We run security and plant inspection on fenced industrial sites and want a wheeled patrol inspection robot to take over the night rounds. We will operate the fleet and repair it in our own depots.

1. Volume is 120 a year. Aim for 38,000 EUR each, with at most 20,000 EUR of tooling before the first delivery.
2. It runs for 8 hours on a charge.
3. It patrols at 1.5 m/s or more, and stops within 1.5 m on dry, level ground.
4. It climbs ramps of 1 in 5 dry and 1 in 6 wet, and crosses thresholds of 20 mm.
5. It passes a gate 800 mm wide, and turns round in a lane 1.5 m wide. It is at most 1.1 m long, 1.4 m high while travelling, and 130 kg.
6. It watches all round at all times. A thermal and a zoom camera aim together, in any direction without unwinding, from 80 degrees below to 80 degrees above the horizon. Their height changes by 120 mm or more on command, to see past mirrors and railings. The zoom camera keeps a clear view in rain.
7. It carries our standard 16-line lidar: 109 mm across, 83 mm high, a central 1/4-20 thread, and two 4 mm pin holes 88 mm apart.
8. It charges itself at our 48 V posts. Their two contacts are 90 mm apart, 400 mm above the ground, and stand 100 mm out.
9. It lives outdoors all year, in rain and wheel spray.
10. It has an emergency stop to ISO 13850, at least 0.6 m above the ground, and stops when it touches a person, front or rear.
11. It withstands a push of 600 N on its front, and a person leaning down on a camera with 250 N.
12. One technician with hand tools changes the battery in 15 minutes. One person can push a dead robot.

**Design reasoning**

## What the ramps, thresholds and leaning people ask

I size for the 130 kg limit and tyres 432 mm across.

- Ramp of 1 in 5: 130 × 9.81 × 0.196 = 250 N, or 250 × 0.216 / 2 = 27 Nm a wheel.
- Threshold of 20 mm: the edge lies 91 mm ahead of the axle. With all the weight on the two driven wheels, 638 N × 0.091 m = 58 Nm a wheel.
- Energy: an estimated average of 190 W × 8 h = 1,520 Wh.
- Leaning: 250 N on the back of a camera pod acts 170 mm from the mast's axis, which makes 43 Nm.

## Layout: turning in a lane without tooling for a body

| Question | Chosen | Alternative | Why it loses |
|---|---|---|---|
| Steering | Two driven wheels, two casters | Four driven wheels that skid | On the same 527 mm base, scrubbing at a friction of 0.7 takes about 43 Nm at every wheel, and four gearmotors |
| Wheel drive | Right-angle gear, motor toward the rear | In-line gear | Motor (133 mm) and hollow output (50 mm) leave under 50 mm of the 230 mm half width for gear stages and leads |
| Body | Folded 2 mm aluminium | Moulded shells | Tools for shells this large would use up the tooling budget |
| Body metal | Aluminium | Steel | The lid's 640 × 683 mm rectangle alone would weigh 6.9 kg, not 2.3 kg |
| Camera height | Actuator with two guide shafts | Actuator alone | Nothing keeps its rod from turning when the head pans |
| Holding the tilt | Worm | Belt | It needs a brake to hold the pods without power |

The driven wheels are in front. Turning about their middle, the robot sweeps a radius of 714 mm at the rear edge's corners, and 672 mm at the farthest caster corner.

Both safety edges span the full 692 mm. The rear one stands out 116 mm past the frame on each side, so an 8 mm plate carries it: with the drives' 324 N on its end, it bears 324 × 116 / 533 = 71 MPa.

## Wheels that pull harder than they may brake

Each 400 W servomotor drives through 30:1: 1.27 Nm × 30 × 0.92 = 35 Nm rated, with 80 Nm at peak. At 530 deg/s the robot does 2.0 m/s.

The reducer turns a 42CrMo4 axle in two 6205 bearings in their own housing, so the gear carries torque and not the wheel's load. Under its keyway the 20 mm axle is 16.5 mm deep: 80,000 / 882 = 91 MPa.

Braking is the tighter limit. The casters lift at about 40 Nm a wheel (an estimate, to be tested), so the drivers brake with 35 Nm and the spring brakes with 36 Nm. An anti-tip roller under the chin meets the ground at a pitch of 17 degrees.

## A mast that rises 150 mm and stays straight

Two hardened 16 mm shafts slide in four bushings, whose pairs stand about 315 mm apart. The shafts are 520 mm long, so they fill both pairs at either end of the stroke. Half the leaning moment on each shaft gives 21,300 Nmm / 402 mm³ = 53 MPa.

The self-locking actuator gives 500 N. It needs about 160 N for the moving weight (to be weighed) plus 250 N for a leaning person, less 80 N from a gas spring: 330 N. The bushing seats are machined after the mast is welded, because welding would pull them out of line.

Four fixed cameras look out from a ring on the mast, with four infrared lamps between them.

## A head that gives way

One shaft carries a pod on each side of the barrel.

- **Pan:** a geared stepper and a 20:64 belt give 0.3 × 5.18 × 0.9 × 3.2 = 4.5 Nm. Swinging the pods (3.5 kg at 131 mm, 0.06 kg m²) to 60 deg/s in 0.2 s takes 0.3 Nm, plus friction.
- **Tilt:** a stepper, worm and 50-tooth wheel give 0.2 × 50 × 0.4 = 4 Nm. Pods 30 mm out of balance need 1 Nm.

A lean on a pod's back makes 250 × 0.109 = 27 Nm, which would overload the teeth. The wheel therefore sits on a tolerance ring that slips at 8 Nm, and a tooth bears at most 8 / 0.025 = 320 N. A screw on the hub stops the pods before their leads wind up.

## Pieces at 120 a year

| Pieces | Material | Process and what it asks |
|---|---|---|
| Nose, lid, side panels, floors, electronics tray | 5052-H32, 2 mm | Laser, fold; flat facets, reliefs at the corners |
| Frame tubes | S235, 30 × 30 × 2 | Saw, drill, weld; square ends nearly everywhere |
| Mast and sleeve tubes | 6061-T6 | Bored ends, welded |
| Rear edge's plate | 6061-T6, 8 mm | Flat bar; sawn, drilled, corners rounded |
| Housings, camera ring, pan base | 6061-T6 | Turned, milled |
| Head housing | A356 | Sand cast round one core; 5 mm walls |
| Pod tubes | 6063-T6 | Extruded with four screw lands |
| Tilt shaft, pan spindle | Stainless 303 | Turned |
| Worm; wheel | C45; phosphor bronze | Turned; hobbed |
| Sonar bezels | PA12 | Printed; no mould |
| Gaskets | Foam, EPDM | Cut from sheet |

Bought: gearmotors, drivers, drive and caster wheels, bearings, actuator, steppers, slip ring, cameras, 48 V 40 Ah battery, computer, sonars, safety relay and edges.

## Leads that lift, turn and tilt

The mast leads hang in a loop that takes up the stroke. A 12-way slip ring lets the head turn endlessly. The pod leads enter the hollow tilt shaft through a slot. No lead runs up the outside of the mast or head. Some two-way plugs on the controller are alike, so each lead carries a label with the name of its plug.

## Building it, and opening it in the depot

The frame is welded and coated; drives, casters, floors and power panel follow. Then come side panels, nose, bumper, wheels, electronics tray, mast and lid. The head is tested as a unit and bolted on. The battery goes in last, from the rear.

Four screws free the rear panel and two more the battery. The panel's lower two also hold the rear edge's plate, and a long key reaches them over the edge. Four free the floor pan under the drives, once the anti-tip roller's fork is unbolted. Two levers below the floor release the wheel brakes.

The lid has no prop of its own, and could drop on a technician's hands. Before its first repair each depot therefore gets a clamp for the mast tube, on which the lid rests, and a strut for its tail, since most of its weight lies behind the mast. The clamp goes on under the lid, so a second technician holds the lid up until both are set, and nobody works under it before. Clamp and strut are still to be drawn.

## Check against the brief

| Target | Verdict |
|---|---|
| 38,000 EUR, tooling 20,000 EUR | Not costed; folded sheet, sawn tube and printed bezels serve it. Robot and tooling, with the head's casting pattern and the pods' extrusion die, must be priced before release |
| 8 hours | To be tested; the estimate is 1,520 of 1,920 Wh |
| 1.5 m/s | Met: 2.0 m/s |
| Stop in 1.5 m | To be tested: 324 N on 130 kg takes 0.8 m from 2 m/s, plus reaction |
| Ramps | Torque met, 27 of 35 Nm; grip to be tested, since the front wheels lose load uphill |
| 20 mm threshold | Drive torque met going forward, 58 of 80 Nm, but not in reverse, where the drivers allow 35 Nm, so it must turn and cross nose first; grip and casters to be tested |
| 800 mm gate | Met: 692 mm over the hub caps |
| Length, height | Met: 953 mm with casters trailing; 1,320 mm at the worst tilt, mast down |
| 1.5 m lane | Met: the rear edge's corners sweep √(346² + 624²) = 714 mm, and 2 × 714 mm = 1.43 m |
| 130 kg | To be weighed: the parts add up to about 119 kg, and the leads come on top |
| View all round | Four cameras at 90 degrees; overlap to be tested |
| Aiming and height | Met: endless, ±90 degrees, 150 mm |
| Clear view in rain | Wiper on the zoom pod; to be tested |
| Lidar | Met: one 1/4-20 screw, two 4 mm dowels 88 mm apart, and a bore of 109.6 mm for its 109 mm |
| Charging post | Fit met: the robot's contacts are 90 mm apart and 400 mm up; the post's must reach 64 mm in past the rear edge, and stand out 100 mm. Docking by itself is to be tested |
| Weather | To be tested; LiFePO4 cells mustn't be charged below 0 °C, so the battery needs a heater for winter |
| Emergency stop | Height met, about 0.62 m; the stop circuit is to be proved |
| Stop on touch | Missed at patrol speed: the edges stop it in time only from about 0.2 m/s. Both span 692 mm, since edges of 582 and 344 mm would leave 55 and 174 mm unguarded on each side. Trailing casters reach 639 mm behind the axle, 15 mm past the rear edge, and can meet a foot first, which trips nothing: a low guard with its own switch must reach past them, and how hard they push a foot is to be tested |
| 600 N push | Bumper stays met: with the push at the bumper's end, one takes 600 × 508 / 324 = 941 N, and 941 × 68 / 1,865 + 941 / 217 = 39 MPa of S235's 235 MPa; bumper arms to be tested |
| 250 N lean | Guide shafts met, with 53 MPa where even mild steel bears 235 MPa; the pods give way, and their stop is to be tested |
| Battery in 15 minutes | To be tested: six screws, and the plugs of battery and rear panel |
| Pushing a dead robot | Brakes release by hand; effort to be tested |

What stays open, and must still change:

- Lidar and sonars must slow the robot near people, and they are not safety-rated. A safety-rated scanner for outdoor use at the nose and a monitored speed, 0.2 m/s in reverse and for the tail in a turn on the spot, must take this over; their price has to be worked out.
- The guard against a hand under the descending sleeve is also only in the controller, and must be proved with a force gauge. The yoke must be free to rise a few millimetres on the actuator's rod, but not to turn on it, and a switch there must stop the lowering directly: a hand then bears 160 − 80 = 80 N, not 600 + 80 = 680 N at the actuator's peak. Whether the mast hops on thresholds is to be tested.

The model that follows has neither the scanner with its monitored speed nor the sliding yoke with its switch, nor the casters' guard, nor the battery's heater. All four hold up its release.

design.py (build123d, millimetres) builds the pieces and their assembly, and ends with product, the parts list, where each made piece names the folder of its shop programs. Its other words: bodies: what moves as one, the first standing still; joins: how the copies of a body hold; joints: a tree, each at 0 in the pose drawn; stops: copies that meet at the end of a range; couples: gears, screws, belts and cables; rolls: how it runs on the floor; cables: drawn only; order: each copy with the way it comes from, and how far; show: about six seconds of the product at work; along: threaded on before the wire is fixed; yearly: how many are made in a year; spec: the ratings, loads, sizes and flows of such a product; drives: what moves each axis. Part 1 of 5:

FILE: design.py
"""Wheeled patrol robot: two driven wheels, two casters, a lifting mast with a camera ring and a twin-pod pan-tilt head."""

import math
from collections import defaultdict
from functools import cache
from itertools import combinations

from build123d import *


X, Y, Z = Vector(1, 0, 0), Vector(0, 1, 0), Vector(0, 0, 1)
SIDES = (1, -1)
CLEAR = {3: 3.4, 4: 4.5, 5: 5.5, 6: 6.6, 8: 9, 10: 11, 12: 13}
PITCH = {3: 0.5, 4: 0.7, 5: 0.8, 6: 1, 8: 1.25, 10: 1.5, 12: 1.75, 16: 2}
PRESS, RIVET_NUT_D = 0.01, 7  # a bearing seat's interference, a side; the hole of an M5 rivet nut
THREAD_DEPTH, SHORT_THREAD = 10, 8
CLINCH = {3: (4.2, 6.3, 1.5), 4: (5.4, 7.9, 2), 5: (6.4, 8.7, 2)}  # shank, body, height


def sin(degrees):
    return math.sin(math.radians(degrees))


def cos(degrees):
    return math.cos(math.radians(degrees))


def circle(radius, count, start=0, z=0):
    return [Vector(radius * cos(start + 360 * k / count), radius * sin(start + 360 * k / count), z) for k in range(count)]


def corners(half_x, half_y, z=0):
    return [Vector(a * half_x, b * half_y, z) for a in SIDES for b in SIDES]


def moved(points, x=0, y=0, z=0):
    return [Vector(p) + Vector(x, y, z) for p in points]


def spot(at, along=Z, across=None):
    return Location(Plane(origin=at, z_dir=along, x_dir=across))


def point(frame, *at):
    return (frame * Pos(*at)).position


def heading(frame, way):
    return point(frame, Vector(way)) - frame.position


# ---- Running gear
TYRE_D, TYRE_W, TRACK, AXLE_Y = 432, 92, 596, -22
AXLE_Z = TYRE_D / 2
RIM_LIP_R, RIM_SEAT_R, RIM_W, SPOKES, TREAD_BLOCKS = 136, 127, 76, 8, 48
CASTER_D, CASTER_W, CASTER_RIM_R = 224, 70, 56
CASTER_X, CASTER_Y, TRAIL, FORK_GAP, FORK_T, CROWN_Z, CROWN_HALF = 170, 455, 50, 84, 6, 243, 35
CASTER_SCREWS = corners(22.5, 28)
ROLLER_POST_L, ROLLER_BOLTS = 62, (125, 157)
ROLLER_D, ROLLER_W, ROLLER_AT = 50, 25, (-235, 82)  # it meets the ground at a pitch of 17 degrees, before the bumper does
MOTOR_AXIS_Z, MOTOR_FACE_X, MOTOR_END_X, MOTOR_PLUGS = -111, 72, 205, {"power": 92, "brake": 122, "encoder": 192}
LEVER_X, LEVER_L, LEVER_SWING = 155, 86, 30  # each brake's hand release
# Along the axle, from the frame's outer face outward
REDUCER_PILOT, REDUCER_SCREWS, CAP_SCREWS, WHEEL_SCREWS = 80, circle(50, 4, 45), circle(31, 4), circle(50, 4, 22.5)
AXLE_BEARINGS, HOUSING_END, CAP_END, HUB_Z, HUB_FACE, HUB_END = (2, 30), 47, 55, 58, 76, 85
AXLE_ENDS, AXLE_RELIEF, HOUSING_FLANGE, HUB_FLANGE, END_FLOAT = (-46, 108), (HUB_END - 3, HUB_END + 1), 12, 13, 0.15
KEY, KEY_DEPTH, KEYWAY_TOP, AXLE_KEYS = 6, 3.5, 12.8, ((-26, 32), (70, 22))  # DIN 6885 A: middle and length

# ---- Frame
TUBE, TUBE_WALL, FRAME_X, PLATE_T, THICK_T = 30, 2, 230, 6, 8
FRAME_FRONT, FRAME_MID, FRAME_REAR, FRAME_LOW, FRAME_STEP, FRAME_TOP = -135, 220, 520, 170, 275, 500
RAIL_X = FRAME_X - TUBE / 2
POST_L, CROSS_L, RAIL_L, STUB_L = 300, 2 * (FRAME_X - TUBE), FRAME_REAR - FRAME_FRONT, FRAME_TOP - FRAME_STEP - 2 * TUBE
POST_HOLE, CROSS_HOLE, INNER_HOLE, STUB_HOLE = 110, 184, 115, 55
POST_Y, POST_Z = (FRAME_FRONT + TUBE / 2, FRAME_MID - TUBE / 2), FRAME_LOW + POST_L / 2
LOW_Z, STEP_Z, TOP_Z, STUB_Y = FRAME_LOW + TUBE / 2, FRAME_STEP + TUBE / 2, FRAME_TOP - TUBE / 2, FRAME_REAR - TUBE / 2
STUB_Z, BATTERY_TUBES, MAST_TUBE_Y, MOUNT_Y, SERVICE_Y = (STEP_Z + TOP_Z) / 2, (240, 405), 90, (150, 450), (300, 380)
DRIVER_AT, DRIVER_SIZE, DRIVER_SCREWS = (112, 240), (130, 80, 34), corners(59, 30)
BATTERY, BATTERY_Y, BATTERY_Z, STRAP_W, STRAP_FOAM, STRAP_GAP = (196, 340, 160), 316, FRAME_STEP + TUBE + 2, 25, 2, 1.4
EAR_X, EAR_H, EAR_HOLE_Z, HANDLE_Z, BATTERY_PLUG = INNER_HOLE + 12, 34, 21, 118, (70, 184, 68)
FUSE_BLOCK, FUSE_X, FUSE_Z, FUSE_WINDOW, FUSE_SETBACK, STUD_PITCH = (70, 90, 36), (CROSS_HOLE + INNER_HOLE) / 2, 85.5, (54, 60), 20, 15
LEVER_AT = Vector(FRAME_X + MOTOR_AXIS_Z - 30, AXLE_Y + LEVER_X, AXLE_Z)

# ---- Skin
SHEET, HEAVY_SHEET, FOAM_T = 2, 3, 4
EDGE_BREAK = 0.3  # cut edges are broken before coating, small pieces by tumbling and panels by brushing; they are drawn square
BODY_X, WELL_X, FLANK_X = 320, FRAME_X + SHEET, 275
NOSE_X, NOSE_Y, NOSE_LOW, NOSE_HIGH, NOSE_BEND = 257, -277, 207, 373, 4
CHIN_X, CHIN_Y, CHIN_Z = 222, -205, 150
WING = ((274, 415), (BODY_X, 440))  # x and z where the bonnet spreads over the tyre
RAKE, SHOULDER_Z, BROW_Y = 2.6, 518.5, -141
DECK = Pos(0, 0, SHOULDER_Z) * Rot(RAKE, 0, 0)
DECK_UP = heading(DECK, Z)
BROW = point(DECK, 0, BROW_Y, 0)
BONNET_RUN = (BROW.Y - NOSE_Y) / (BROW.Z - NOSE_HIGH)
CHIN_WAY = Vector(0, CHIN_Y - NOSE_Y, CHIN_Z - NOSE_LOW).normalized()
CHIN_IN, BONNET_OUT = X.cross(CHIN_WAY), Vector(0, -1, BONNET_RUN).normalized()
CHIN_SLOTS, CHIN_SLOT_PITCH, CHIN_SLOT = 6, 50, (64, 22)
SKIRT = ((422, 535), (348, 501), (-55, 484), (-133, 447))
LID_PROW, LID_CORNER_Y, LID_WAIST_Y, LID_TAIL = (115, -108), -14, 444, (215, 575)
LID_H, LID_BAND_H, LID_BROW_Y, LID_LEAN, LID_GAP, LID_SCREW_Z = 69, 53, -82, 14, 2.5, 17
LID_SIDE_Y, LID_SIDE_PITCH, LID_FRONT_X = 87, 18, 88
HATCHWAY = ((108, -97), (226, -43), (226, 500))  # half of the opening under the lid
FLANK_Y, FLANK_LOW, WELL_LOW = (226, 430), 268, 166
SHOULDER_SCREWS = ((246, -20), (246, 170), (261, 270), (261, 390))
GRILLE_AT, GRILLE_SLOT, GRILLE_PITCH, GRILLE_COUNT, SPEAKER_SCREWS = (128, 430), (20, 4), (25, 8), (4, 8), corners(55, 33)
DOOR_Y, DOOR_Z, LOCK_AT, HINGE_D = (262, 408), (401, 487), (372, 453), 7
DOOR_SIZE, DOOR_LAP, DOOR_SEAL_T, DOOR_PROUD = (DOOR_Y[1] - DOOR_Y[0] - 2, DOOR_Z[1] - DOOR_Z[0] - 2), 8, 1.5, 1
WELL_SEAL, WELL_SEAL_ENDS = (0.5, 12), (38, -102)  # its edges' depth under the nose; from the chin to the shoulder
LAMP_X, LAMP_Z, LAMP_D, LAMP_THREAD = 185, 272, 58, 50
SONAR_D, SONAR_BODY, SONAR_PITCH, SONAR_X, SONAR_Z, SONAR_RISE = 23, 19, 27, 119, 264, 12
SKIRT_SONARS, FLANK_SONARS = ((-166, 459), (-141, 464)), ((399, 380), (399, 355))
GROMMETS, SKIRT_LEAD, LIDAR_LEAD_Z = {"Grommet": 40, "Small grommet": 12}, (-165, 440), 455
BEZEL, BEZEL_RISE = (58, 62), 13
PANEL_THREAD, PANEL_HOLE = 22, 22.3  # IEC 60947-5-1 mounting hole
FAN_X, FAN_Z, FAN_D, FAN_SCREWS, CHARGE_Z, CONTACT_X, BLOCK_T = 150, 410, 76, corners(35.75, 35.75), 400, 45, 12
REAR_SENSOR_Z, REAR_SONARS, REAR_EDGE, REAR_EDGE_DROP, REAR_EDGE_LEAD = 345, (137, 137 + SONAR_PITCH), (692, 72), 24, (-60, 320)
EDGE_PLATE, EDGE_SCREW_SINK = (50, 8), 2.5  # behind the rear edge: height and thickness
CONTACT_BUSH_D, CONTACT_FLANGE = 8, (12, 1.5)
CONTACT, CONTACT_SINK, CONTACT_SCREW, BLOCK_SCREWS = (60, 28, 4), 9, 18, ((0, 12), (0, -12), (84, 0), (-84, 0))
BUMPER_L, BUMPER_H, BUMPER_DEPTH, BUMPER_Y, BUMPER_Z, EDGE_SCREWS, EDGE_LEAD_X = 686, 50, 30, -297, 117, (-300, -100, 100, 300), 130
BUMPER_WALL, EDGE_LEAD_D = 3, 8
EDGE_H, EDGE_DEPTH, EDGE_CAP_L = 30, 24, 8
ARM_X, ARM_SCREW_X, ARM_SCREWS, ARM_SPAN = 179, 162, (27, 48), (14, 60)
BEACON_X, BEACON_Y, BEACON, BEACON_SCREW, BEACON_PAD_T, BEACON_BASE_H = 130, 395, (166, 88), 55, 4, 18
AIR_SENSOR_AT, MICROPHONE_AT, BUTTON_AT, SATELLITE_AT, ANTENNAS = (124, -7), (60, 180), (163, 252), (0, 385), ((50, 325), (-62, 500), (-125, 500))
STOP_AT = (-140, 150)  # on the lid, 620 above the ground, as ISO 13850 asks

# ---- Lidar
LIDAR_Y, LIDAR_D, LIDAR_H, LIDAR_LEAN, LIDAR_Z, LIDAR_WINDOW = -206, 109, 83, 10, 703, (20, 63)
LIDAR = Pos(0, LIDAR_Y + 2, LIDAR_Z) * Rot(LIDAR_LEAN, 0, 0)
PLINTH_X, PLINTH_Y, PLINTH_Z = 67, -266, 505
LIDAR_POST_D, LIDAR_POST_WALL, LIDAR_POST_SEAT, LIDAR_FOOT_D = 86, 3, 81, 114
LIDAR_SCREWS = [Vector(50 * cos(a), 50 * sin(a), 0) for a in (180, 270, 360)]
CUP_D, CUP_Z, CUP_SCREW_DROP, LIDAR_DOWEL, LIDAR_LEAD = 118, 685, 6, 44, (0, 17)
CUP_H, CUP_SPIGOT, CUP_BORE, CUP_LEAD_D, CUP_DRAIN, CUP_DRAIN_D = 51, 12, LIDAR_D + 0.6, 14, (0, -52.5), 4
BRIM_D, BRIM_Y, BRIM_Z, CAP_TOP, CAP_Y, CAP_DISC_D = 190, -228, 787, 812, -211, 98
BAND_D, BAND_BORE, SCALLOP_D, SCALLOPS = 115, LIDAR_D + 0.4, 24, circle(78, 6)

# ---- Mast
MAST_D, MAST_WALL, SLEEVE_D, SLEEVE_WALL, COLLAR_TOP, MAST_SEAL_T = 135, 4, 156, 3, 641, 6
LIFT = 150
MAST_Z, MAST_FOOT_T, MAST_TOP, YOKE_Z = FRAME_TOP + THICK_T, 12, 850, 873
MAST_SCREWS, GUIDE_X, GUIDE_D, BUSHING_D, BUSHING_SCREWS = circle(80, 6), 40, 16, 28, circle(19, 4, 45)  # LMK16UU
ACTUATOR_D, ACTUATOR_SCREWS, MAST_LEAD, YOKE_SCREWS, CARRIER_POSTS = 35, circle(12, 2, 90), (0, 33), circle(56, 4, 45), circle(28, 4, 45)
ROD_D, ROD_THREAD, ROD_FLATS, ROD_FLAT_L = 20, 16, 17, 12  # the actuator's rod ends in an M8 hole and spanner flats
MAST_LEAD_D, GAS_SPRING_AT, GAS_SPRING_D, GAS_SPRING_BODY = 20, (0, -38), 19, 330
MAST_SEAT, SLEEVE_SEAT, BUSHING_SEAT, SPOT_FACE, SPOT_DEPTH = 129, 151.5, BUSHING_D + 0.04, (39, 6), 1
GUIDE_L = YOKE_Z - (MAST_Z + SPOT_DEPTH - 6 - LIFT)
SLEEVE_Z, SLEEVE_TOP, RING_Z, LENS_Z, FLARE_Z, FLANGE_Z, RING_TOP = COLLAR_TOP + MAST_SEAL_T, 852, 889, 926, 968, 998, 1024
RING_D, RING_FLATS, RING_BORE, WINDOW_D, WINDOWS, FLANGE_W, FLANGE_CORNER_R = 172, 166, 156, 36, 8, 172, 116
FLAT_RISE, WINDOW_FLAT_W, BREATHER_D, BREATHER_DROP = 41, 46, 2.5, 24
RING_SCREWS, HEAD_SCREWS, CARRIER_R, CARRIER_Z, MODULE_SCREW = circle(72, 4, 22.5), corners(70, 70), 47, YOKE_Z + THICK_T + 15, 12

# ---- Head
PAN_POSE, TILT_POSE = -8, -7.2
BASE_T, DRUM_D, PAN_SEAM, TILT_Z = 4, 156, 1068, 1183
DRUM_Z = RING_TOP + BASE_T
NECK_D, NECK_LIP_D, NECK_LIP_TOP, BARREL_D, BARREL_L, BARREL_EDGE, HEAD_WALL = 152, 164, 1086, 156, 160, 10, 5
PAN_BEARINGS, PAN_BOSS_TOP, FLOOR_Z, FLOOR_T, FLOOR_D = (1056, 1073), 1093, 1101, 6, 144
DRUM_SCREWS, FLOOR_SCREWS, SPINDLE_SCREWS, SLIP_RING_SCREWS = circle(73.5, 4, 45), circle(66.5, 4, 45), circle(23, 4, 45), circle(17.5, 3, 90)
PAN_TEETH, BELT_PITCH, BELT_Z, BELT_W, PAN_MOTOR_Y, PULLEY_Z, PAN_KEY_Z = (64, 20), 3, 1042, 9, -46.2, 1040, 1048.5  # HTD 3M-228
PAN_MOTOR_SCREWS, MOTOR_PLATE_X, PAN_KEY_L, SPINDLE_BORE, THROAT_D, THROAT_L = circle(14, 4, 45), 34, 14, 10, 122, 12
MOTOR_STANDOFF, MOTOR_WINDOW, FLOOR_SPIGOT = 25, (46, 50), 2
WORM_MODULE, WORM_D, WHEEL_TEETH, WHEEL_W, WORM_Y, WORM_HALF, WORM_BACKLASH = 1, 14, 50, 10, -32.1, 12, 0.1
WORM_LEAD, WORM_ANGLE, WORM_FOOT, WORM_BORE_END, WORM_BEVEL = 3.15, 4.1, -29, -14, 2.5
BRACKET_W, BRACKET_X, MOTOR_ARM, BEARING_ARM, BRACKET_SCREW, KEEPER_SCREWS = 37, (23, 33), (-36, -30), (24, 34), 6, circle(15.5, 2)
PIN_D, PIN_L, PIN_SEAT, BRACKET_PIN, POD_PINS = 3, 8, 5, 14.5, circle(8.5, 2)  # ISO 2338
PIN_SLOT = 4  # of two dowels, one enters a reamed hole, and the other a slot of this length that points at it
CLUTCH_HUB, CLUTCH_SEAT, WHEEL_BORE, WHEEL_BACK, CLUTCH_RING, STOP_SCREW_L = (-27, 12), 36, 38, -13, (-7, 5), 25
READ_HEAD, READ_HEAD_Y, READ_HEAD_SCREW = (10, 13, 22), 11.5, 7
NEMA_17, MOTOR_PILOT, BEARING_ARM_HALF = corners(15.5, 15.5), 22.1, 14.5
TILT_BORE, FLAT_W, LEAD_SLOT = 9, 10, (28, 8)
TILT_SHAFT_D, TILT_BEARING_X, TILT_HALF, POD_SCREWS, FLAT_X, LEAD_SLOT_X = 25, 68, 87, circle(8.5, 4, 45), -20, -42
HATCH, HATCH_OPENING, HATCH_Y, HATCH_SCREWS = (112, 84), (92, 64), 79, corners(50, 36)
HATCH_FOAM, HATCH_GAP = 3, 2  # its gasket as cut, and as squeezed
BARREL_SCREW_X, NECK_BLEND = 64, 12
POD_X, POD_R, POD_HALF, POD_WALL, POD_Y, POD_FACE, POD_CAP_T = 131, 53, 46, 5, (-93, 104), (46.5, 41.5), 10
GASKET_T, GASKET_GAP = 1, 0.8  # as cut, and as squeezed
POD_CAP_SCREWS, POD_WINDOW_D, HOOD_SCREW_Y, SLED_SCREWS, SLED_Z, CAMERA_SCREWS = corners(34, 26), 48, (-31, 48), ((-10, 39), (10, 39)), 28, (30, 70)
POD_BACK_T, POD_PLUG_D, POD_PLUG_T = 4, 25, 4
SPLITTER, SPLITTER_BACK, SPLITTER_SCREWS = (38, 16, 38), 163, (130, 158)
LENS_L, CAMERA_LENGTHS = 12, (66, 88)  # the bodies of the thermal and the zoom camera
POD_RECESS, POD_SCREW_SINK, POD_SEAT = [size + 0.25 for size in POD_FACE], 5.2, (31.2, TILT_HALF - POD_X + POD_HALF)
POD_FRONT = POD_Y[0] - GASKET_GAP - POD_CAP_T
HOOD_R, HOOD_SWEEP, HOOD_CROWN, HOOD_HEM, HOOD_BACK, HOOD_PEAK = 53, (60, 65), 62, -25, -110, ((-26, 72), (20, 90), (63, 122))
WIPER_Z, WIPER_L, WIPER_PARK, WIPER_SWEEP = -39, 58, 155, 110

# ---- Boards and trays
BOARD_T, CONTROLLER, CONTROLLER_HOLES, AXIS_BOARD, AXIS_HOLES, BOARD_RISE = 1.6, (150, 90), corners(70, 40), (60, 42), corners(26, 17), 10
CONTROLLER_AT, TRAY_FAN_AT, PAN_BOARD_Y, TILT_BOARD_Y = (-20, 428), (-148, 434), 46, 29
AXIS_PLUGS = {"supply": (-15, -16), "onward": (-1, -16), "encoder": (13, -16), "motor": (-9, 16.5), "wiper": (12, 16.5)}
CONTROLLER_PLUGS = {"supply": (-55, -38), "drivers": (-38, -38), "lift": (-18, -38), "left lamp": (14, -38), "right lamp": (2, -38), "left sonars": (48, -38), "right sonars": (30, -38),
                    "red beacon": (-55, 38), "blue beacon": (-43, 38), "left fan": (-19, 38), "right fan": (-31, 38), "charge relay": (-7, 38), "safety relay": (5, 38),
                    "power button": (17, 38), "air sensor": (33, 38), "computer": (52, 38), "head": (-64, 5), "stop contact": (-38, 5), "battery": (62, 5),
                    "rear sonars": (50, -18), "tray fan": (-35, 17)}
TRAY_X, TRAY_Y, TRAY_Z, MOUNT_X, MOUNT_H = 193, (120, 478), 477, RAIL_X, 15
# Bought units: size, and place on their panel
TRAY_UNITS = {"Edge computer": ((230, 192, 77), (-70, 270)), "Router": ((100, 70, 28), (122, 432)), "Ethernet switch": ((100, 70, 25), (122, 322)),
              "Amplifier": ((80, 50, 25), (135, 215)), "Inertial unit": ((46, 46, 20), (75, 150))}
POWER_UNITS = {"Converter 24V": ((160, 76, 38), (110, 275)), "Converter 12V": ((110, 70, 35), (135, 390)), "Contactor": ((70, 46, 50), (-30, 265)),
               "Safety relay": ((100, 76, 24), (-35, 390)), "Regeneration clamp": ((100, 60, 40), (-145, 390)), "Charge relay": ((56, 40, 36), (-155, 265))}
POWER_PANEL_Z, POWER_LEADS, SOCKET_DEPTH = (201, 465), ((-95, 265), (47, 390)), 6


def deck(x, y, z=0):
    return point(DECK, x, y, z)


def bonnet(x, z, depth=0):
    """The point at height z that lies depth under the bonnet's face."""
    return Vector(x, NOSE_Y + (z - NOSE_HIGH) * BONNET_RUN - depth / BONNET_OUT.Y, z)


def chin(x, down, depth=0):
    return Vector(x, NOSE_Y, NOSE_LOW) + CHIN_WAY * down + CHIN_IN * depth


def shoulder(x, y, depth=0):
    """The point over x, y that lies depth under the shoulder."""
    return Vector(x, y, SHOULDER_Z + (y * sin(RAKE) - depth) / cos(RAKE))


def under_fold(fold, one, other, depth):
    """The point that lies depth under both faces of a fold; one, other: their outward ways."""
    return Vector(fold) - (one + other) * (depth / (1 + one.dot(other)))


def brow(x, depth):
    """Where bonnet and shoulder meet, depth under both."""
    return under_fold((x, BROW.Y, BROW.Z), BONNET_OUT, DECK_UP, depth)


# ---- Features; each works on the piece that is being built


def prism(outline, depth, plane=Plane.XY, radius=0, mode=Mode.ADD):
    with BuildSketch(plane) as sketch:
        Polygon(*[tuple(p)[:2] for p in outline], align=None)
        if radius:
            fillet(sketch.vertices(), radius)
    extrude(sketch.sketch, depth, dir=plane.z_dir, mode=mode)


def block(xs, ys, zs, radius=0, mode=Mode.ADD):
    prism([(xs[0], ys[0]), (xs[1], ys[0]), (xs[1], ys[1]), (xs[0], ys[1])], zs[1] - zs[0], Plane.XY.offset(zs[0]), radius, mode)


def pad(width, height, depth, plane=Plane.XY, radius=0, mode=Mode.ADD):
    prism([(-width / 2, -height / 2), (width / 2, -height / 2), (width / 2, height / 2), (-width / 2, height / 2)], depth, plane, radius, mode)


def slots(length, width, depth, plane, centres=((0, 0),), mode=Mode.SUBTRACT):
    with BuildSketch(plane) as sketch:
        with Locations(*centres):
            SlotOverall(length, width)
    extrude(sketch.sketch, depth, dir=plane.z_dir, mode=mode)


def rods(diameter, points, along, length, mode=Mode.ADD):
    with Locations(*[spot(p, along) for p in points]):
        Cylinder(diameter / 2, length, align=(Align.CENTER, Align.CENTER, Align.MIN), mode=mode)


def holes(diameter, points, along, depth):
    rods(diameter, points, along, depth, Mode.SUBTRACT)


def blind_threads(size, points, along, depth):
    """Tapped to depth, and drilled three pitches further."""
    holes(size, points, along, depth)
    holes(size - PITCH[size], points, along, depth + 3 * PITCH[size])


def turned(profile, plane=Plane.XY, mode=Mode.ADD):
    """Revolves (radius, height) points about the plane's z."""
    with BuildSketch(Plane(plane.origin, plane.x_dir, -plane.y_dir)) as sketch:
        Polygon(*profile, align=None)
    revolve(sketch.sketch, Axis(plane.origin, plane.z_dir), mode=mode)


def eased(profile, size=0.5):
    """The profile with a lead-in chamfer on every square outside corner."""
    points = [Vector(p) for p in profile]
    sense = sum(a.cross(b).Z for a, b in zip(points, points[1:] + points[:1]))
    result = []
    for a, b, c in zip(points[-1:] + points, points, points[1:] + points[:1]):
        u, v = b - a, c - b
        square = b.X > 0 and abs(u.dot(v)) < 1e-6 and u.cross(v).Z * sense > 0 and min(u.length, v.length) > 2.1 * size
        result += [b - u.normalized() * size, b + v.normalized() * size] if square else [b]
    return [(round(p.X, 3), round(p.Y, 3)) for p in result]


def annulus(bore, outside, start, end):
    return [(bore / 2, start), (outside / 2, start), (outside / 2, end), (bore / 2, end)]


def outline_edges(points):
    return list(zip(points, points[1:] + points[:1]))


def common_edge(first, second):
    """The stretch that two outlines share, in the first one's sense, and the edge of each that it lies on."""
    for p, q in outline_edges(first):
        way = (q - p).normalized()
        for u, v in outline_edges(second):
            if all((w - p).cross(way).length < 0.01 for w in (u, v)):
                low, high = sorted((w - p).dot(way) for w in (u, v))
                low, high = max(low, 0), min(high, (q - p).length)
                if high - low > 1:
                    return p + way * low, p + way * high, (p, q), (u, v)


def folded(thickness, radius, outward, facets, folds):
    """A folded sheet. facets: the corners of each flat on its show face; outward: the first one's show side;
    folds: the pairs that are bent to the inner radius. Other flats that meet leave a seam."""
    facets = {name: [Vector(p) for p in points] for name, points in facets.items()}

    def normal(name):
        return sum((p.cross(q) for p, q in outline_edges(facets[name])), Vector()).normalized()

    first = next(iter(facets))
    if normal(first).dot(outward) < 0:
        facets[first].reverse()
    for parent, child in folds:
        start, end, _, (u, v) = common_edge(facets[parent], facets[child])
        if (v - u).dot(end - start) > 0:
            facets[child].reverse()
    trims, seam_ends, bends = defaultdict(list), [], []

    def trim(name, start, end, width, before, after):
        way = (end - start).normalized()
        inward = normal(name).cross(way)
        a, b = start - way * before, end + way * after
        trims[name].append([a - inward * 0.1, b - inward * 0.1, b + inward * width, a + inward * width])

    for over, under in combinations(facets, 2):
        if (over, under) not in folds and (seam := common_edge(facets[under], facets[over])):
            trim(under, *seam[:2], thickness * normal(over).cross(normal(under)).length + 0.4, 6, 6)
            seam_ends += seam[:2]
    for parent, child in folds:
        start, end = common_edge(facets[parent], facets[child])[:2]
        way, angle = (end - start).normalized(), normal(parent).get_angle(normal(child))
        convex = way.cross(normal(child)).dot(normal(parent)) < 0
        show_radius = radius + thickness * convex
        setback = show_radius * math.tan(math.radians(angle / 2))
        for name, other in ((parent, child), (child, parent)):
            a, b, (p, q), _ = common_edge(facets[name], facets[other])
            runs_on = (a - p).length > 0.5, (b - q).length > 0.5
            trim(name, a, b, setback, *(0 if more else 2 * setback for more in runs_on))
            step = (b - a).normalized() * thickness
            for more, relief in zip(runs_on, ((a - step, a), (b, b + step))):
                if more:
                    trim(name, *relief, setback + thickness, 0, 0)
        bends.append((parent, child, start, end, way, angle, convex, show_radius, setback))
    flats = {}
    for name, points in facets.items():
        plane = Plane(points[0], (points[1] - points[0]).normalized(), normal(name))
        with BuildSketch(plane) as flat:
            Polygon(*[tuple(plane.to_local_coords(p))[:2] for p in points], align=None)
            for strip in trims[name]:
                Polygon(*[tuple(plane.to_local_coords(p))[:2] for p in strip], align=None, mode=Mode.SUBTRACT)
        flats[name] = flat.sketch
    solids = [Solid.extrude(flat.face(), -normal(name) * thickness) for name, flat in flats.items()]
    for parent, child, start, end, way, angle, convex, show_radius, setback in bends:
        low, high = (2.5 * any((p - q).length < 0.1 for q in seam_ends) for p in (start, end))
        high = (end - start).length - high
        for name, inward in ((parent, normal(parent).cross(way)), (child, way.cross(normal(child)))):
            along = [(Vector(v) - start).dot(way) for v in flats[name].vertices() if abs((Vector(v) - start).dot(inward) - setback) < 1e-4]
            low, high = max(low, min(along)), min(high, max(along))
        a, b = (start + way * s + normal(parent).cross(way) * setback for s in (low, high))
        inside = -normal(parent) * thickness
        section = Face(Wire.make_polygon([a, b, b + inside, a + inside]))
        solids.append(Solid.revolve(section, angle, Axis(a + normal(parent) * show_radius * (-1 if convex else 1), way if convex else -way)))
    add(solids)


def bent_strip(thickness, outward, profile, across, radius=None):
    """A strip folded along a line of points; across: from one edge to the other."""
    line, half = [Vector(p) for p in profile], Vector(across) / 2
    flats = {k: [a - half, b - half, b + half, a + half] for k, (a, b) in enumerate(zip(line, line[1:]))}
    folded(thickness, radius or thickness, outward, flats, [(k, k + 1) for k in range(len(flats) - 1)])


def end_plane(y, z=0):
    """Seen from the front: x across, z up, and extruded toward -y."""
    return Plane((0, y, z), X, -Y)


# ---- Skin


def lid_outline(inset=0):
    """The lid's foot, in the deck's frame."""
    half = [LID_PROW, (BODY_X, LID_CORNER_Y), (BODY_X, LID_WAIST_Y), LID_TAIL]
    with BuildSketch() as sketch:
        Polygon(*half, *[(-x, y) for x, y in reversed(half)], align=None)
        if inset:
            offset(amount=-inset, kind=Kind.INTERSECTION)
    return sketch.sketch


def both_sides(half):
    return [Vector(p) for p in half] + [Vector(-p.X, p.Y, p.Z) for p in map(Vector, reversed(half))]


ARM_HOLES = [chin(s * ARM_SCREW_X, down) for s in SIDES for down in ARM_SCREWS]
SHOULDER_HOLES = [deck(s * x, y) for s in SIDES for x, y in SHOULDER_SCREWS]


@cache
def make_nose():
    """Chin, face, bonnet and shoulder in one wrap."""
    with BuildPart() as part:
        folded(SHEET, NOSE_BEND, DECK_UP, {
            "shoulder": both_sides([deck(BODY_X, BROW_Y), deck(BODY_X, LID_WAIST_Y), deck(*LID_TAIL)]),
            "bonnet": both_sides([bonnet(NOSE_X, NOSE_HIGH), *[bonnet(x, z) for x, z in WING], deck(BODY_X, BROW_Y)]),
            "face": both_sides([(NOSE_X, NOSE_Y, NOSE_LOW), (NOSE_X, NOSE_Y, NOSE_HIGH)]),
            "chin": both_sides([(CHIN_X, CHIN_Y, CHIN_Z), (NOSE_X, NOSE_Y, NOSE_LOW)]),
        }, [("shoulder", "bonnet"), ("bonnet", "face"), ("face", "chin")])
        prism(both_sides(HATCHWAY), -SHEET, Plane(DECK), 10, Mode.SUBTRACT)
        holes(CLEAR[5], SHOULDER_HOLES, -DECK_UP, SHEET)
        holes(GROMMETS["Grommet"], [bonnet(0, LIDAR_LEAD_Z)], -BONNET_OUT, SHEET)  # the lidar lead
        holes(LAMP_THREAD + 0.4, [(s * LAMP_X, NOSE_Y, LAMP_Z) for s in SIDES], Y, SHEET)
        for s in SIDES:
            pad(BEZEL[0] + 0.4, BEZEL[1] + 0.4, SHEET, Plane((s * SONAR_X, NOSE_Y, SONAR_Z + BEZEL_RISE), X, Y), 10.2, Mode.SUBTRACT)
        slots(*CHIN_SLOT, SHEET, Plane(chin(0, 48), CHIN_WAY, CHIN_IN), [(0, (k - (CHIN_SLOTS - 1) / 2) * CHIN_SLOT_PITCH) for k in range(CHIN_SLOTS)])
        holes(CLEAR[5], ARM_HOLES, CHIN_IN, SHEET)
    return part.part


@cache
def make_skirt():
    tip, top = bonnet(0, WING[1][1], SHEET), brow(0, SHEET)
    with BuildPart() as part:
        with BuildSketch(Plane.YZ) as plate:
            Polygon((tip.Y, tip.Z), (top.Y, top.Z), (SKIRT[0][0], shoulder(0, SKIRT[0][0], SHEET).Z), *SKIRT[1:], align=None)
            fillet(plate.vertices().sort_by_distance((top.Y, top.Z))[0], NOSE_BEND)
            fillet(plate.vertices().sort_by_distance(SKIRT[2])[0], 40)
        extrude(amount=SHEET)
        holes(SONAR_BODY + 0.2, [(0, y, z) for y, z in SKIRT_SONARS], X, SHEET)
    return part.part


PLINTH_FOOT = NOSE_HIGH + (PLINTH_Y + HEAVY_SHEET - NOSE_Y) / BONNET_RUN
PLINTH_BACK = bonnet(0, PLINTH_Z - HEAVY_SHEET).Y


@cache
def make_plinth():
    with BuildPart() as part:
        bent_strip(HEAVY_SHEET, Z, [(0, PLINTH_BACK, PLINTH_Z), (0, PLINTH_Y, PLINTH_Z), (0, PLINTH_Y, PLINTH_FOOT)], X * 2 * PLINTH_X)
        holes(40, [(0, LIDAR_Y, PLINTH_Z)], -Z, HEAVY_SHEET)
        holes(CLINCH[4][0], moved(LIDAR_SCREWS, 0, LIDAR_Y, PLINTH_Z), -Z, HEAVY_SHEET)
    return part.part


@cache
def make_plinth_cheek():
    corner = (PLINTH_Y + HEAVY_SHEET, PLINTH_Z - HEAVY_SHEET)
    with BuildPart() as part:
        with BuildSketch(Plane.YZ) as plate:
            Polygon(corner, (corner[0], PLINTH_FOOT), (PLINTH_BACK, corner[1]), align=None)
            fillet(plate.vertices().sort_by_distance(corner)[0], HEAVY_SHEET)
        extrude(amount=HEAVY_SHEET)
    return part.part


LID_FRONT_IN = Vector(0, LID_H, LID_PROW[1] - LID_BROW_Y).normalized()
# Each lid screw: where it enters, and its way in, in the deck's frame
LID_SCREWS = [(Vector(s * BODY_X, LID_SIDE_Y + k * LID_SIDE_PITCH / 2, LID_SCREW_Z), X * -s) for s in SIDES for k in SIDES]
LID_SCREWS += [(Vector(k * LID_SIDE_PITCH / 2, LID_TAIL[1], LID_SCREW_Z), -Y) for k in SIDES]
LID_SCREWS += [(Vector(s * LID_FRONT_X, LID_PROW[1], 0) + X.cross(LID_FRONT_IN) * LID_SCREW_Z, LID_FRONT_IN) for s in SIDES]
BEACON_HOLES, BEACON_LEAD_D = [Vector(s * BEACON_X + k * BEACON_SCREW, BEACON_Y, LID_H) for s in SIDES for k in SIDES], 12
MAST_ON_LID = Vector(0, (LID_H / cos(RAKE)) * sin(RAKE), LID_H)


@cache
def make_deck_lid():
    """Built in the deck's frame. Its corner seams are welded and dressed."""
    prow, corner, eave = Vector(*LID_PROW, 0), Vector(BODY_X, LID_CORNER_Y, 0), Vector(BODY_X, LID_CORNER_Y + LID_LEAN, LID_BAND_H)
    cheek = (corner - prow).cross(eave - corner)
    crease = Vector(prow.X - (cheek.Y * (LID_BROW_Y - prow.Y) + cheek.Z * LID_H) / cheek.X, LID_BROW_Y, LID_H)
    ridge = Vector(LID_TAIL[0], prow.Y - (cheek.X * (LID_TAIL[0] - prow.X) + cheek.Z * LID_H) / cheek.Y, LID_H)
    prow, corner = prow + (crease - prow) * ((LID_GAP + 0.8) / LID_H), corner + (eave - corner) * ((LID_GAP + 0.3) / LID_BAND_H)
    waist, tail = Vector(BODY_X, LID_WAIST_Y, LID_GAP), Vector(*LID_TAIL, LID_GAP)
    waist_top, tail_top = Vector(BODY_X, LID_WAIST_Y, LID_BAND_H), Vector(*LID_TAIL, LID_H)
    facets = {"top": both_sides([crease, ridge, tail_top]), "front": both_sides([prow, crease]), "rear": both_sides([tail, tail_top])}
    folds = [("top", "front"), ("top", "rear")]
    for s in SIDES:
        half = {"bevel": [ridge, eave, waist_top, tail_top], "band": [eave, corner, waist, waist_top],
                "cheek": [prow, corner, eave, ridge, crease], "haunch": [waist, tail, tail_top, waist_top]}
        facets |= {(name, s): [Vector(s * p.X, p.Y, p.Z) for p in points] for name, points in half.items()}
        folds += [("top", ("bevel", s)), ("top", ("cheek", s)), (("bevel", s), ("band", s)), (("bevel", s), ("haunch", s))]
    with BuildPart() as part:
        folded(SHEET, SHEET, Z, facets, folds)
        holes(MAST_D + 4, [MAST_ON_LID], -Z, SHEET)
        holes(PANEL_HOLE, [(x, y, LID_H) for x, y in (AIR_SENSOR_AT, MICROPHONE_AT, BUTTON_AT, STOP_AT, SATELLITE_AT, *ANTENNAS)], -Z, SHEET)
        holes(CLEAR[4], BEACON_HOLES, -Z, SHEET)
        holes(BEACON_LEAD_D, [(s * BEACON_X, BEACON_Y, LID_H) for s in SIDES], -Z, SHEET)
        for at, way in LID_SCREWS:
            holes(CLEAR[4], [at], way, SHEET)
    return part.part


@cache
def make_lid_gasket():
    """The lid's rim squeezes it by a third"""
    with BuildPart() as part:
        extrude(lid_outline(0.5), FOAM_T)
        extrude(lid_outline(9), FOAM_T, mode=Mode.SUBTRACT)
        for s in SIDES:
            pad(12, 46, FOAM_T, Plane((s * (BODY_X - 9.5), LID_SIDE_Y, 0)), mode=Mode.SUBTRACT)
            pad(28, 12, FOAM_T, Plane((s * LID_FRONT_X, LID_PROW[1] + 9.5, 0)), mode=Mode.SUBTRACT)
        pad(46, 12, FOAM_T, Plane((0, LID_TAIL[1] - 9.5, 0)), mode=Mode.SUBTRACT)
    return part.part


@cache
def make_beacon_pad():
    with BuildPart() as part:
        pad(BEACON[0] + 2, BEACON[1] + 2, BEACON_PAD_T, radius=13)
        holes(CLEAR[4], [(k * BEACON_SCREW, 0, 0) for k in SIDES], Z, BEACON_PAD_T)
        holes(BEACON_LEAD_D, [(0, 0, 0)], Z, BEACON_PAD_T)
    return part.part


@cache
def make_lid_bracket():
    with BuildPart() as part:
        bent_strip(SHEET, -Z, [(0, 24, 0), (0, 0, 0), (0, 0, 28)], X * 40)
        holes(CLINCH[4][0], [(k * LID_SIDE_PITCH / 2, 0, LID_SCREW_Z) for k in SIDES], Y, SHEET)
    return part.part


LID_TAB_FOOT = LID_PROW[1] + SHEET / LID_FRONT_IN.Y
LID_TAB_HOLE = X.cross(LID_FRONT_IN) * LID_SCREW_Z + LID_FRONT_IN * SHEET - Y * (SHEET / LID_FRONT_IN.Y)


@cache
def make_lid_tab():
    with BuildPart() as part:
        bent_strip(SHEET, -Z, [(0, 24, 0), (0, 0, 0), X.cross(LID_FRONT_IN) * 28], X * 22)
        holes(CLINCH[4][0], [LID_TAB_HOLE], LID_FRONT_IN, SHEET)
    return part.part


SIDE_HOLES = [Vector(WELL_X, y, POST_Z + k * POST_HOLE) for y in POST_Y for k in SIDES]
TAIL_HOLES = [Vector(RAIL_X, FRAME_REAR + SHEET, STUB_Z + k * STUB_HOLE) for k in SIDES]
GRILLE = Plane((WELL_X, *GRILLE_AT), Y, X)


def side_panel():
    """The +x wall of the lower body: wheel well, step, flank and tail, with two ledges for the shoulder."""
    nose, rear, step, waist = NOSE_Y + SHEET + 1, FRAME_REAR + SHEET, *FLANK_Y
    under = SHEET + 1
    low = chin(WELL_X, 0, under)
    stations = [(WELL_X, step), (FLANK_X, step), (FLANK_X, waist), (WELL_X, rear), (FRAME_X - TUBE, rear)]
    walls = [[(*a, FLANK_LOW), (*b, FLANK_LOW), shoulder(*b, SHEET), shoulder(*a, SHEET)] for a, b in zip(stations, stations[1:])]
    walls[0][2:] = [(*stations[1], shoulder(0, step, under).Z), (*stations[0], shoulder(0, step, under).Z)]
    walls[3][2:] = [shoulder(*stations[4], under), shoulder(*stations[3], under)]
    well = [low + CHIN_WAY * ((WELL_LOW - low.Z) / CHIN_WAY.Z), (WELL_X, step, WELL_LOW), shoulder(WELL_X, step, 2 * SHEET), brow(WELL_X, 2 * SHEET),
            bonnet(WELL_X, NOSE_HIGH - 1.5, 2 * SHEET), (WELL_X, nose + 1, NOSE_LOW + 3), low + CHIN_WAY * 3]
    with BuildPart() as part:
        folded(SHEET, SHEET, X, {
            "well": well, "step": walls[0], "flank": walls[1], "quarter": walls[2], "tail": walls[3],
            "front ledge": [shoulder(x, y, 2 * SHEET) for x, y in ((WELL_X, -100), (WELL_X, 190), (WELL_X + 24, 190), (WELL_X + 24, -100))],
            "rear ledge": [shoulder(x, y, SHEET) for x, y in ((FLANK_X, 252), (FLANK_X, 410), (FLANK_X - 24, 410), (FLANK_X - 24, 252))],
        }, [("well", "step"), ("step", "flank"), ("flank", "quarter"), ("quarter", "tail"), ("well", "front ledge"), ("flank", "rear ledge")])
        holes(123, [(WELL_X, AXLE_Y, AXLE_Z)], -X, SHEET)  # passes over the hub
        holes(CLEAR[5], SIDE_HOLES, -X, SHEET)
        holes(GROMMETS["Small grommet"], [(WELL_X, *SKIRT_LEAD)], -X, SHEET)
        holes(CLEAR[5], TAIL_HOLES, -Y, SHEET)
        holes(CLINCH[5][0], [deck(x, y, -SHEET) for x, y in SHOULDER_SCREWS], -DECK_UP, SHEET)
        slots(*GRILLE_SLOT, SHEET, GRILLE.offset(-SHEET), [p.position for p in GridLocations(*GRILLE_PITCH, *GRILLE_COUNT).local_locations])
        holes(CLEAR[4], [GRILLE.from_local_coords(p) for p in SPEAKER_SCREWS], -X, SHEET)
        holes(SONAR_BODY + 0.2, [(FLANK_X, y, z) for y, z in FLANK_SONARS], -X, SHEET)
    return part.part


@cache
def make_door_side_panel():
    wall = side_panel()
    with BuildPart() as part:
        add(wall)
        pad(DOOR_Y[1] - DOOR_Y[0], DOOR_Z[1] - DOOR_Z[0], SHEET, Plane((FLANK_X - SHEET, sum(DOOR_Y) / 2, sum(DOOR_Z) / 2), Y, X), 2, Mode.SUBTRACT)
    return part.part


@cache
def make_plain_side_panel():
    wall = side_panel()
    with BuildPart() as part:
        mirror(wall, Plane.YZ)
    return part.part


@cache
def make_well_seal():
    """It closes the gap between wheel well and nose against the tyre's spray"""
    edges = [[chin(0, WELL_SEAL_ENDS[0], depth), under_fold((0, NOSE_Y, NOSE_LOW), -CHIN_IN, -Y, depth), under_fold((0, NOSE_Y, NOSE_HIGH), -Y, BONNET_OUT, depth),
              brow(0, depth), shoulder(0, WELL_SEAL_ENDS[1], depth)] for depth in WELL_SEAL]
    with BuildPart() as part:
        prism([(p.Y, p.Z) for p in edges[0] + edges[1][::-1]], FOAM_T, Plane.YZ, NOSE_BEND)
    return part.part


HINGE_AT = Vector(FLANK_X + DOOR_PROUD + HINGE_D / 2, DOOR_Y[0] + 0.5, sum(DOOR_Z) / 2)
DOORWAY = Plane((0, sum(DOOR_Y) / 2, sum(DOOR_Z) / 2), Y, X)


@cache
def make_door():
    with BuildPart() as part:
        pad(*DOOR_SIZE, SHEET, DOORWAY, 2)
        holes(PANEL_HOLE, [(0, *LOCK_AT)], X, SHEET)
    return part.part


def door_frame(margin, thickness):
    pad(*[size + 2 * margin for size in DOOR_SIZE], thickness, DOORWAY, 2)
    pad(*[size - 2 * DOOR_LAP for size in DOOR_SIZE], thickness, DOORWAY, 4, Mode.SUBTRACT)


@cache
def make_door_stop():
    """A frame behind the doorway: the seal lies on its outer face, and the lock's tongue on its inner"""
    with BuildPart() as part:
        door_frame(DOOR_LAP + 1, SHEET)
    return part.part


@cache
def make_door_seal():
    """The door squeezes it by a third"""
    with BuildPart() as part:
        door_frame(0, DOOR_SEAL_T)
    return part.part


REAR_HOLES = [Vector(s * CROSS_HOLE, 0, z) for s in SIDES for z in (STEP_Z, TOP_Z)]
REAR_SONAR_HOLES = [Vector(s * x, 0, REAR_SENSOR_Z) for s in SIDES for x in REAR_SONARS]


@cache
def make_rear_panel():
    half = FRAME_X - TUBE - 1
    with BuildPart() as part:
        block((-half, half), (0, SHEET), (FLANK_LOW, shoulder(0, FRAME_REAR, SHEET + 1).Z))
        holes(CLEAR[5], REAR_HOLES, Y, SHEET)
        holes(PANEL_HOLE, [(0, 0, REAR_SENSOR_Z)], Y, SHEET)
        holes(SONAR_BODY + 0.2, REAR_SONAR_HOLES, Y, SHEET)
        holes(GROMMETS["Small grommet"], [(REAR_EDGE_LEAD[0], 0, REAR_EDGE_LEAD[1])], Y, SHEET)
        for s in SIDES:
            holes(FAN_D, [(s * FAN_X, 0, FAN_Z)], Y, SHEET)
            holes(CLEAR[4], [(s * FAN_X + p.X, 0, FAN_Z + p.Y) for p in FAN_SCREWS], Y, SHEET)
        slots(58, 20, SHEET, end_plane(SHEET, CHARGE_Z), [(s * CONTACT_X, 0) for s in SIDES])
        holes(CLEAR[4], [(x, 0, CHARGE_Z + z) for x, z in BLOCK_SCREWS], Y, SHEET)
    return part.part


@cache
def make_edge_plate():
    """It carries the rear edge past the frame on both sides. The rear panel's lower screws go through it, above the edge"""
    height, thickness = EDGE_PLATE
    studs = [(x, 0, -REAR_EDGE_DROP) for x in EDGE_SCREWS]
    with BuildPart() as part:
        pad(REAR_EDGE[0], height, thickness, Plane((0, 0, (height - EDGE_H) / 2 - REAR_EDGE_DROP), X, Y), 5)
        holes(CLEAR[5], [(s * CROSS_HOLE, 0, 0) for s in SIDES], Y, thickness)
        holes(CLEAR[4], studs, Y, thickness)
        holes(8.5, studs, Y, EDGE_SCREW_SINK)
    return part.part


@cache
def make_charging_block():
    with BuildPart() as part:
        pad(186, 44, BLOCK_T, radius=6)
        holes(CONTACT_BUSH_D + 0.2, [(s * CONTACT_X + k * CONTACT_SCREW, 0, 0) for s in SIDES for k in SIDES], Z, BLOCK_T)
        holes(4, [(x, y, 0) for x, y in BLOCK_SCREWS], Z, BLOCK_T)
    return part.part


@cache
def make_charging_contact():
    with BuildPart() as part:
        pad(*CONTACT, radius=4)
        with Locations(*[(k * CONTACT_SCREW, 0, CONTACT[2]) for k in SIDES]):
            CounterSinkHole(CLEAR[4] / 2, CONTACT_SINK / 2, counter_sink_angle=90)
    return part.part


FLOOR_HOLES = [Vector(s * CROSS_HOLE, y, FRAME_LOW - SHEET) for s in SIDES for y in POST_Y]


@cache
def make_floor_pan():
    level, front, back, notch = FRAME_LOW - SHEET, CHIN_Y + 7, FRAME_MID + 2 * SHEET, TUBE / 2 + FORK_T + 3
    with BuildPart() as part:
        bent_strip(SHEET, -Z, [(0, front, level), (0, back, level), (0, back, FRAME_STEP - SHEET)], X * 2 * (FRAME_X - 1))
        block((-notch, notch), (front - 10, FRAME_FRONT + TUBE + 5), (level, FRAME_LOW), 3, Mode.SUBTRACT)
        slots(56, 10, SHEET, Plane((0, LEVER_AT.Y + 16, level), Y, Z), [(0, s * (LEVER_AT.X - 5.5)) for s in SIDES])
        holes(CLEAR[5], FLOOR_HOLES, Z, SHEET)
    return part.part


REAR_FLOOR_HOLES = [Vector(s * RAIL_X, (FRAME_MID + FRAME_REAR) / 2 + k * POST_HOLE, 0) for s in SIDES for k in SIDES]


@cache
def make_rear_floor():
    half = [(FRAME_X - 1, FRAME_MID + 3), (FRAME_X - 1, FLANK_Y[0] + 3), (FLANK_X - 3, FLANK_Y[0] + 3), (FLANK_X - 3, FLANK_Y[1] - 1), (WELL_X - 2, FRAME_REAR - 1)]
    with BuildPart() as part:
        prism(both_sides(half), SHEET, radius=2)
        holes(94, [(s * CASTER_X, CASTER_Y, 0) for s in SIDES], Z, SHEET)
        holes(CLEAR[5], REAR_FLOOR_HOLES, Z, SHEET)
    return part.part


@cache
def make_bumper_bar():
    with BuildPart() as part:
        with BuildSketch(Plane.YZ):
            RectangleRounded(BUMPER_DEPTH, BUMPER_H, 2 * BUMPER_WALL)
            RectangleRounded(BUMPER_DEPTH - 2 * BUMPER_WALL, BUMPER_H - 2 * BUMPER_WALL, BUMPER_WALL, mode=Mode.SUBTRACT)
        extrude(amount=BUMPER_L / 2, both=True)
        holes(CLEAR[4], [(x, -BUMPER_DEPTH / 2, 0) for x in EDGE_SCREWS], Y, BUMPER_WALL)
        holes(CLEAR[8], [(x, BUMPER_DEPTH / 2, 0) for x in EDGE_SCREWS], -Y, BUMPER_WALL)
        holes(EDGE_LEAD_D, [(EDGE_LEAD_X, BUMPER_DEPTH / 2, 0)], -Y, BUMPER_DEPTH)
    return part.part

@cache
def make_left_bumper_arm():
    back, top, foot = BUMPER_Y + BUMPER_DEPTH / 2, chin(ARM_X, ARM_SPAN[0]), chin(ARM_X, ARM_SPAN[1])
    with BuildPart() as part:
        folded(HEAVY_SHEET, HEAVY_SHEET, X, {
            "web": [top, foot, (ARM_X, back + 26, BUMPER_Z - 18), (ARM_X, back, BUMPER_Z - 18), (ARM_X, back, BUMPER_Z + 18), top - CHIN_IN * 22],
            "flange": [top, foot, foot - X * 28, top - X * 28],
        }, [("web", "flange")])
        holes(CLEAR[5], ARM_HOLES[:2], -CHIN_IN, HEAVY_SHEET)
    return part.part


@cache
def make_right_bumper_arm():
    left = make_left_bumper_arm()
    with BuildPart() as part:
        mirror(left, Plane.YZ)
    return part.part


# Each front sonar's seat in its bezel: x across, y up, z out of the nose
SONAR_SEATS = [Plane(Pos(k * SONAR_PITCH / 2, -BEZEL_RISE, -5) * Rot(-SONAR_RISE, 0, 0)) for k in SIDES]


@cache
def make_sonar_bezel():
    """Two sensors look slightly up, each out of a scoop."""
    with BuildPart() as part:
        pad(*BEZEL, 14, Plane.XY.offset(-14), 10)
        pad(BEZEL[0] + 10, BEZEL[1] + 10, 2, Plane.XY.offset(-SHEET - 2), 15)
        for seat in SONAR_SEATS:
            holes(SONAR_D + 1, [seat.origin], seat.z_dir, 20)
            holes(SONAR_BODY + 0.3, [seat.origin], -seat.z_dir, 20)
            holes(SONAR_D + 0.4, [(seat.origin.X, -BEZEL_RISE, 5.5)], Vector(0, cos(9), sin(9)), 45)
    return part.part


# ---- Lidar post


@cache
def make_lidar_foot():
    with BuildPart() as part:
        turned(annulus(60, LIDAR_FOOT_D, 0, HEAVY_SHEET))
        holes(CLEAR[4], LIDAR_SCREWS, Z, HEAVY_SHEET)
    return part.part


def bored_tube(outside, wall, length, seat, depth):
    """The profile of a tube whose top end is bored to a true seat."""
    return [(outside / 2 - wall, 0), (outside / 2, 0), (outside / 2, length), (seat / 2 + 0.5, length), (seat / 2, length - 0.5), (seat / 2, length - depth), (outside / 2 - wall, length - depth)]


LIDAR_POST_L = CUP_Z - PLINTH_Z - HEAVY_SHEET
LIDAR_POST_PROFILE = bored_tube(LIDAR_POST_D, LIDAR_POST_WALL, LIDAR_POST_L, LIDAR_POST_SEAT, CUP_SPIGOT + 1)


@cache
def make_lidar_post():
    with BuildPart() as part:
        turned(LIDAR_POST_PROFILE)
        holes(CLEAR[4], [(-LIDAR_POST_D / 2, 0, LIDAR_POST_L - CUP_SCREW_DROP)], X, LIDAR_POST_D)
    return part.part


CUP_SEAT = Plane(Pos(0, -LIDAR_Y, -CUP_Z) * LIDAR)
SPIGOT_R = LIDAR_POST_SEAT / 2 - 0.1
CUP_PROFILE = eased([(0, 0), (32, 0), (32, -CUP_SPIGOT), (SPIGOT_R, -CUP_SPIGOT), (SPIGOT_R, 0), (CUP_D / 2, 0), (CUP_D / 2, CUP_H), (0, CUP_H)])


@cache
def make_lidar_cup():
    with BuildPart() as part:
        turned(CUP_PROFILE)
        split(bisect_by=CUP_SEAT.offset(LIDAR_WINDOW[0]), keep=Keep.BOTTOM)
        holes(CUP_BORE, [CUP_SEAT.origin], CUP_SEAT.z_dir, 30)
        holes(CLEAR[6], [CUP_SEAT.origin], -CUP_SEAT.z_dir, 25)
        holes(CUP_LEAD_D, [CUP_SEAT.from_local_coords((0, 0, -10))], -CUP_SEAT.z_dir, 15)
        holes(CUP_LEAD_D, [CUP_SEAT.from_local_coords(LIDAR_LEAD)], -CUP_SEAT.z_dir, 28)
        holes(CUP_DRAIN_D, [CUP_SEAT.from_local_coords(CUP_DRAIN)], -CUP_SEAT.z_dir, 12)  # lets the rain out
        holes(4, [CUP_SEAT.from_local_coords((s * LIDAR_DOWEL, 0)) for s in SIDES], -CUP_SEAT.z_dir, 6)
        holes(4, [(-CUP_D / 2, 0, -CUP_SCREW_DROP)], X, CUP_D)
    return part.part


# The cap is a level sunshade on the leaning lidar: a mitred band, a brim that is drawn forward, and a crown
BAND_L = round((BRIM_Z - LIDAR_Z) / cos(LIDAR_LEAN) - LIDAR_WINDOW[1], 2)
CROWN_H = CAP_TOP - BRIM_Z - HEAVY_SHEET
CROWN_PROFILE = [(53, 0), (70, 0), (70, 5), (63.5, CROWN_H), (CAP_DISC_D / 2 + 0.2, CROWN_H), (CAP_DISC_D / 2 + 0.2, CROWN_H - SHEET), (45, CROWN_H - SHEET), (45, CROWN_H - 6), (53, CROWN_H - 6)]


@cache
def make_cap_band():
    with BuildPart() as part:
        turned(annulus(BAND_BORE, BAND_D, 0, 2 * BAND_L))
        split(bisect_by=Plane(Pos(0, 0, BAND_L) * Rot(-LIDAR_LEAN, 0, 0)), keep=Keep.BOTTOM)
    return part.part


@cache
def make_cap_brim():
    with BuildPart() as part:
        rods(BRIM_D, [(0, 0, 0)], Z, HEAVY_SHEET)
        holes(LIDAR_D + 3, [(0, point(LIDAR, 0, 0, LIDAR_WINDOW[1] + BAND_L).Y - BRIM_Y, 0)], Z, HEAVY_SHEET)
    return part.part


@cache
def make_cap_crown():
    with BuildPart() as part:
        turned(CROWN_PROFILE)
        holes(SCALLOP_D, SCALLOPS, Z, CROWN_H)
    return part.part


@cache
def make_cap_disc():
    with BuildPart() as part:
        rods(CAP_DISC_D, [(0, 0, 0)], Z, SHEET)
    return part.part


# ---- Frame and trays


RAIL_Y = (FRAME_FRONT + FRAME_REAR) / 2
POST_HOLES, STUB_HOLES, CROSS_HOLES = (POST_HOLE, -POST_HOLE), (STUB_HOLE, -STUB_HOLE), (CROSS_HOLE, INNER_HOLE, -INNER_HOLE, -CROSS_HOLE)
MOUNT_HOLES, SERVICE_HOLES = ([y - RAIL_Y for y in row] for row in (MOUNT_Y, SERVICE_Y))


def square_tube(length):
    with BuildSketch() as section:
        RectangleRounded(TUBE, TUBE, 1.5 * TUBE_WALL)
        RectangleRounded(TUBE - 2 * TUBE_WALL, TUBE - 2 * TUBE_WALL, TUBE_WALL / 2, mode=Mode.SUBTRACT)
    extrude(section.sketch, length / 2, both=True)


def nut_holes(face, heights):
    holes(RIVET_NUT_D, [face * (TUBE / 2) + Z * z for z in heights], -face, TUBE_WALL)


@cache
def make_frame_post():
    """Four stand upright, and two lie under the battery."""
    with BuildPart() as part:
        square_tube(POST_L)
        for face in (X, Y):
            nut_holes(face, POST_HOLES)
    return part.part


@cache
def make_cross_tube():
    with BuildPart() as part:
        square_tube(CROSS_L)
        nut_holes(X, CROSS_HOLES)
    return part.part


@cache
def make_top_rail():
    with BuildPart() as part:
        square_tube(RAIL_L)
        nut_holes(X, MOUNT_HOLES)
        nut_holes(Y, SERVICE_HOLES)
    return part.part


@cache
def make_rear_post():
    with BuildPart() as part:
        square_tube(STUB_L)
        nut_holes(X, STUB_HOLES)
    return part.part


ROLLER_POST_Z = FRAME_LOW - ROLLER_POST_L / 2
ROLLER_POST_HOLES = [z - ROLLER_POST_Z for z in ROLLER_BOLTS]


@cache
def make_roller_post():
    with BuildPart() as part:
        square_tube(ROLLER_POST_L)
        holes(CLEAR[8], [(-TUBE / 2, 0, z) for z in ROLLER_POST_HOLES], X, TUBE)
    return part.part


@cache
def make_roller_cheek():
    """Two of them make the fork under the chin."""
    (y, z), front, back, top = ROLLER_AT, FRAME_FRONT - 1, FRAME_FRONT + TUBE + 1, FRAME_LOW - 3
    with BuildPart() as part:
        prism([(back, top), (front, top), (front, z + 30), (y - 13, z + 11), (y - 13, z - 13), (front + 10, z - 8), (back, z + 20)], FORK_T, Plane.YZ, 8)
        holes(CLEAR[8], [(0, y, z), *[(0, POST_Y[0], bolt) for bolt in ROLLER_BOLTS]], X, FORK_T)
    return part.part


STAY_MITRE = round(CHIN_WAY.get_angle(-Z), 2)
STAY_L = round(FRAME_FRONT - chin(0, (LOW_Z - chin(0, 0, SHEET + PLATE_T).Z) / CHIN_WAY.Z, SHEET + PLATE_T).Y, 2)


@cache
def make_bumper_stay():
    """Takes a push on the bumper past the chin, into the frame."""
    with BuildPart() as part:
        square_tube(4 * STAY_L)
        split(bisect_by=Plane.XY)
        split(bisect_by=Plane(Pos(0, 0, STAY_L) * Rot(0, -STAY_MITRE, 0)), keep=Keep.BOTTOM)
    return part.part


@cache
def make_stay_pad():
    """x runs down the chin."""
    with BuildPart() as part:
        block(ARM_SPAN, (-20, 20), (0, PLATE_T), 3)
        holes(5, [(down, 0, 0) for down in ARM_SCREWS], Z, PLATE_T)
    return part.part
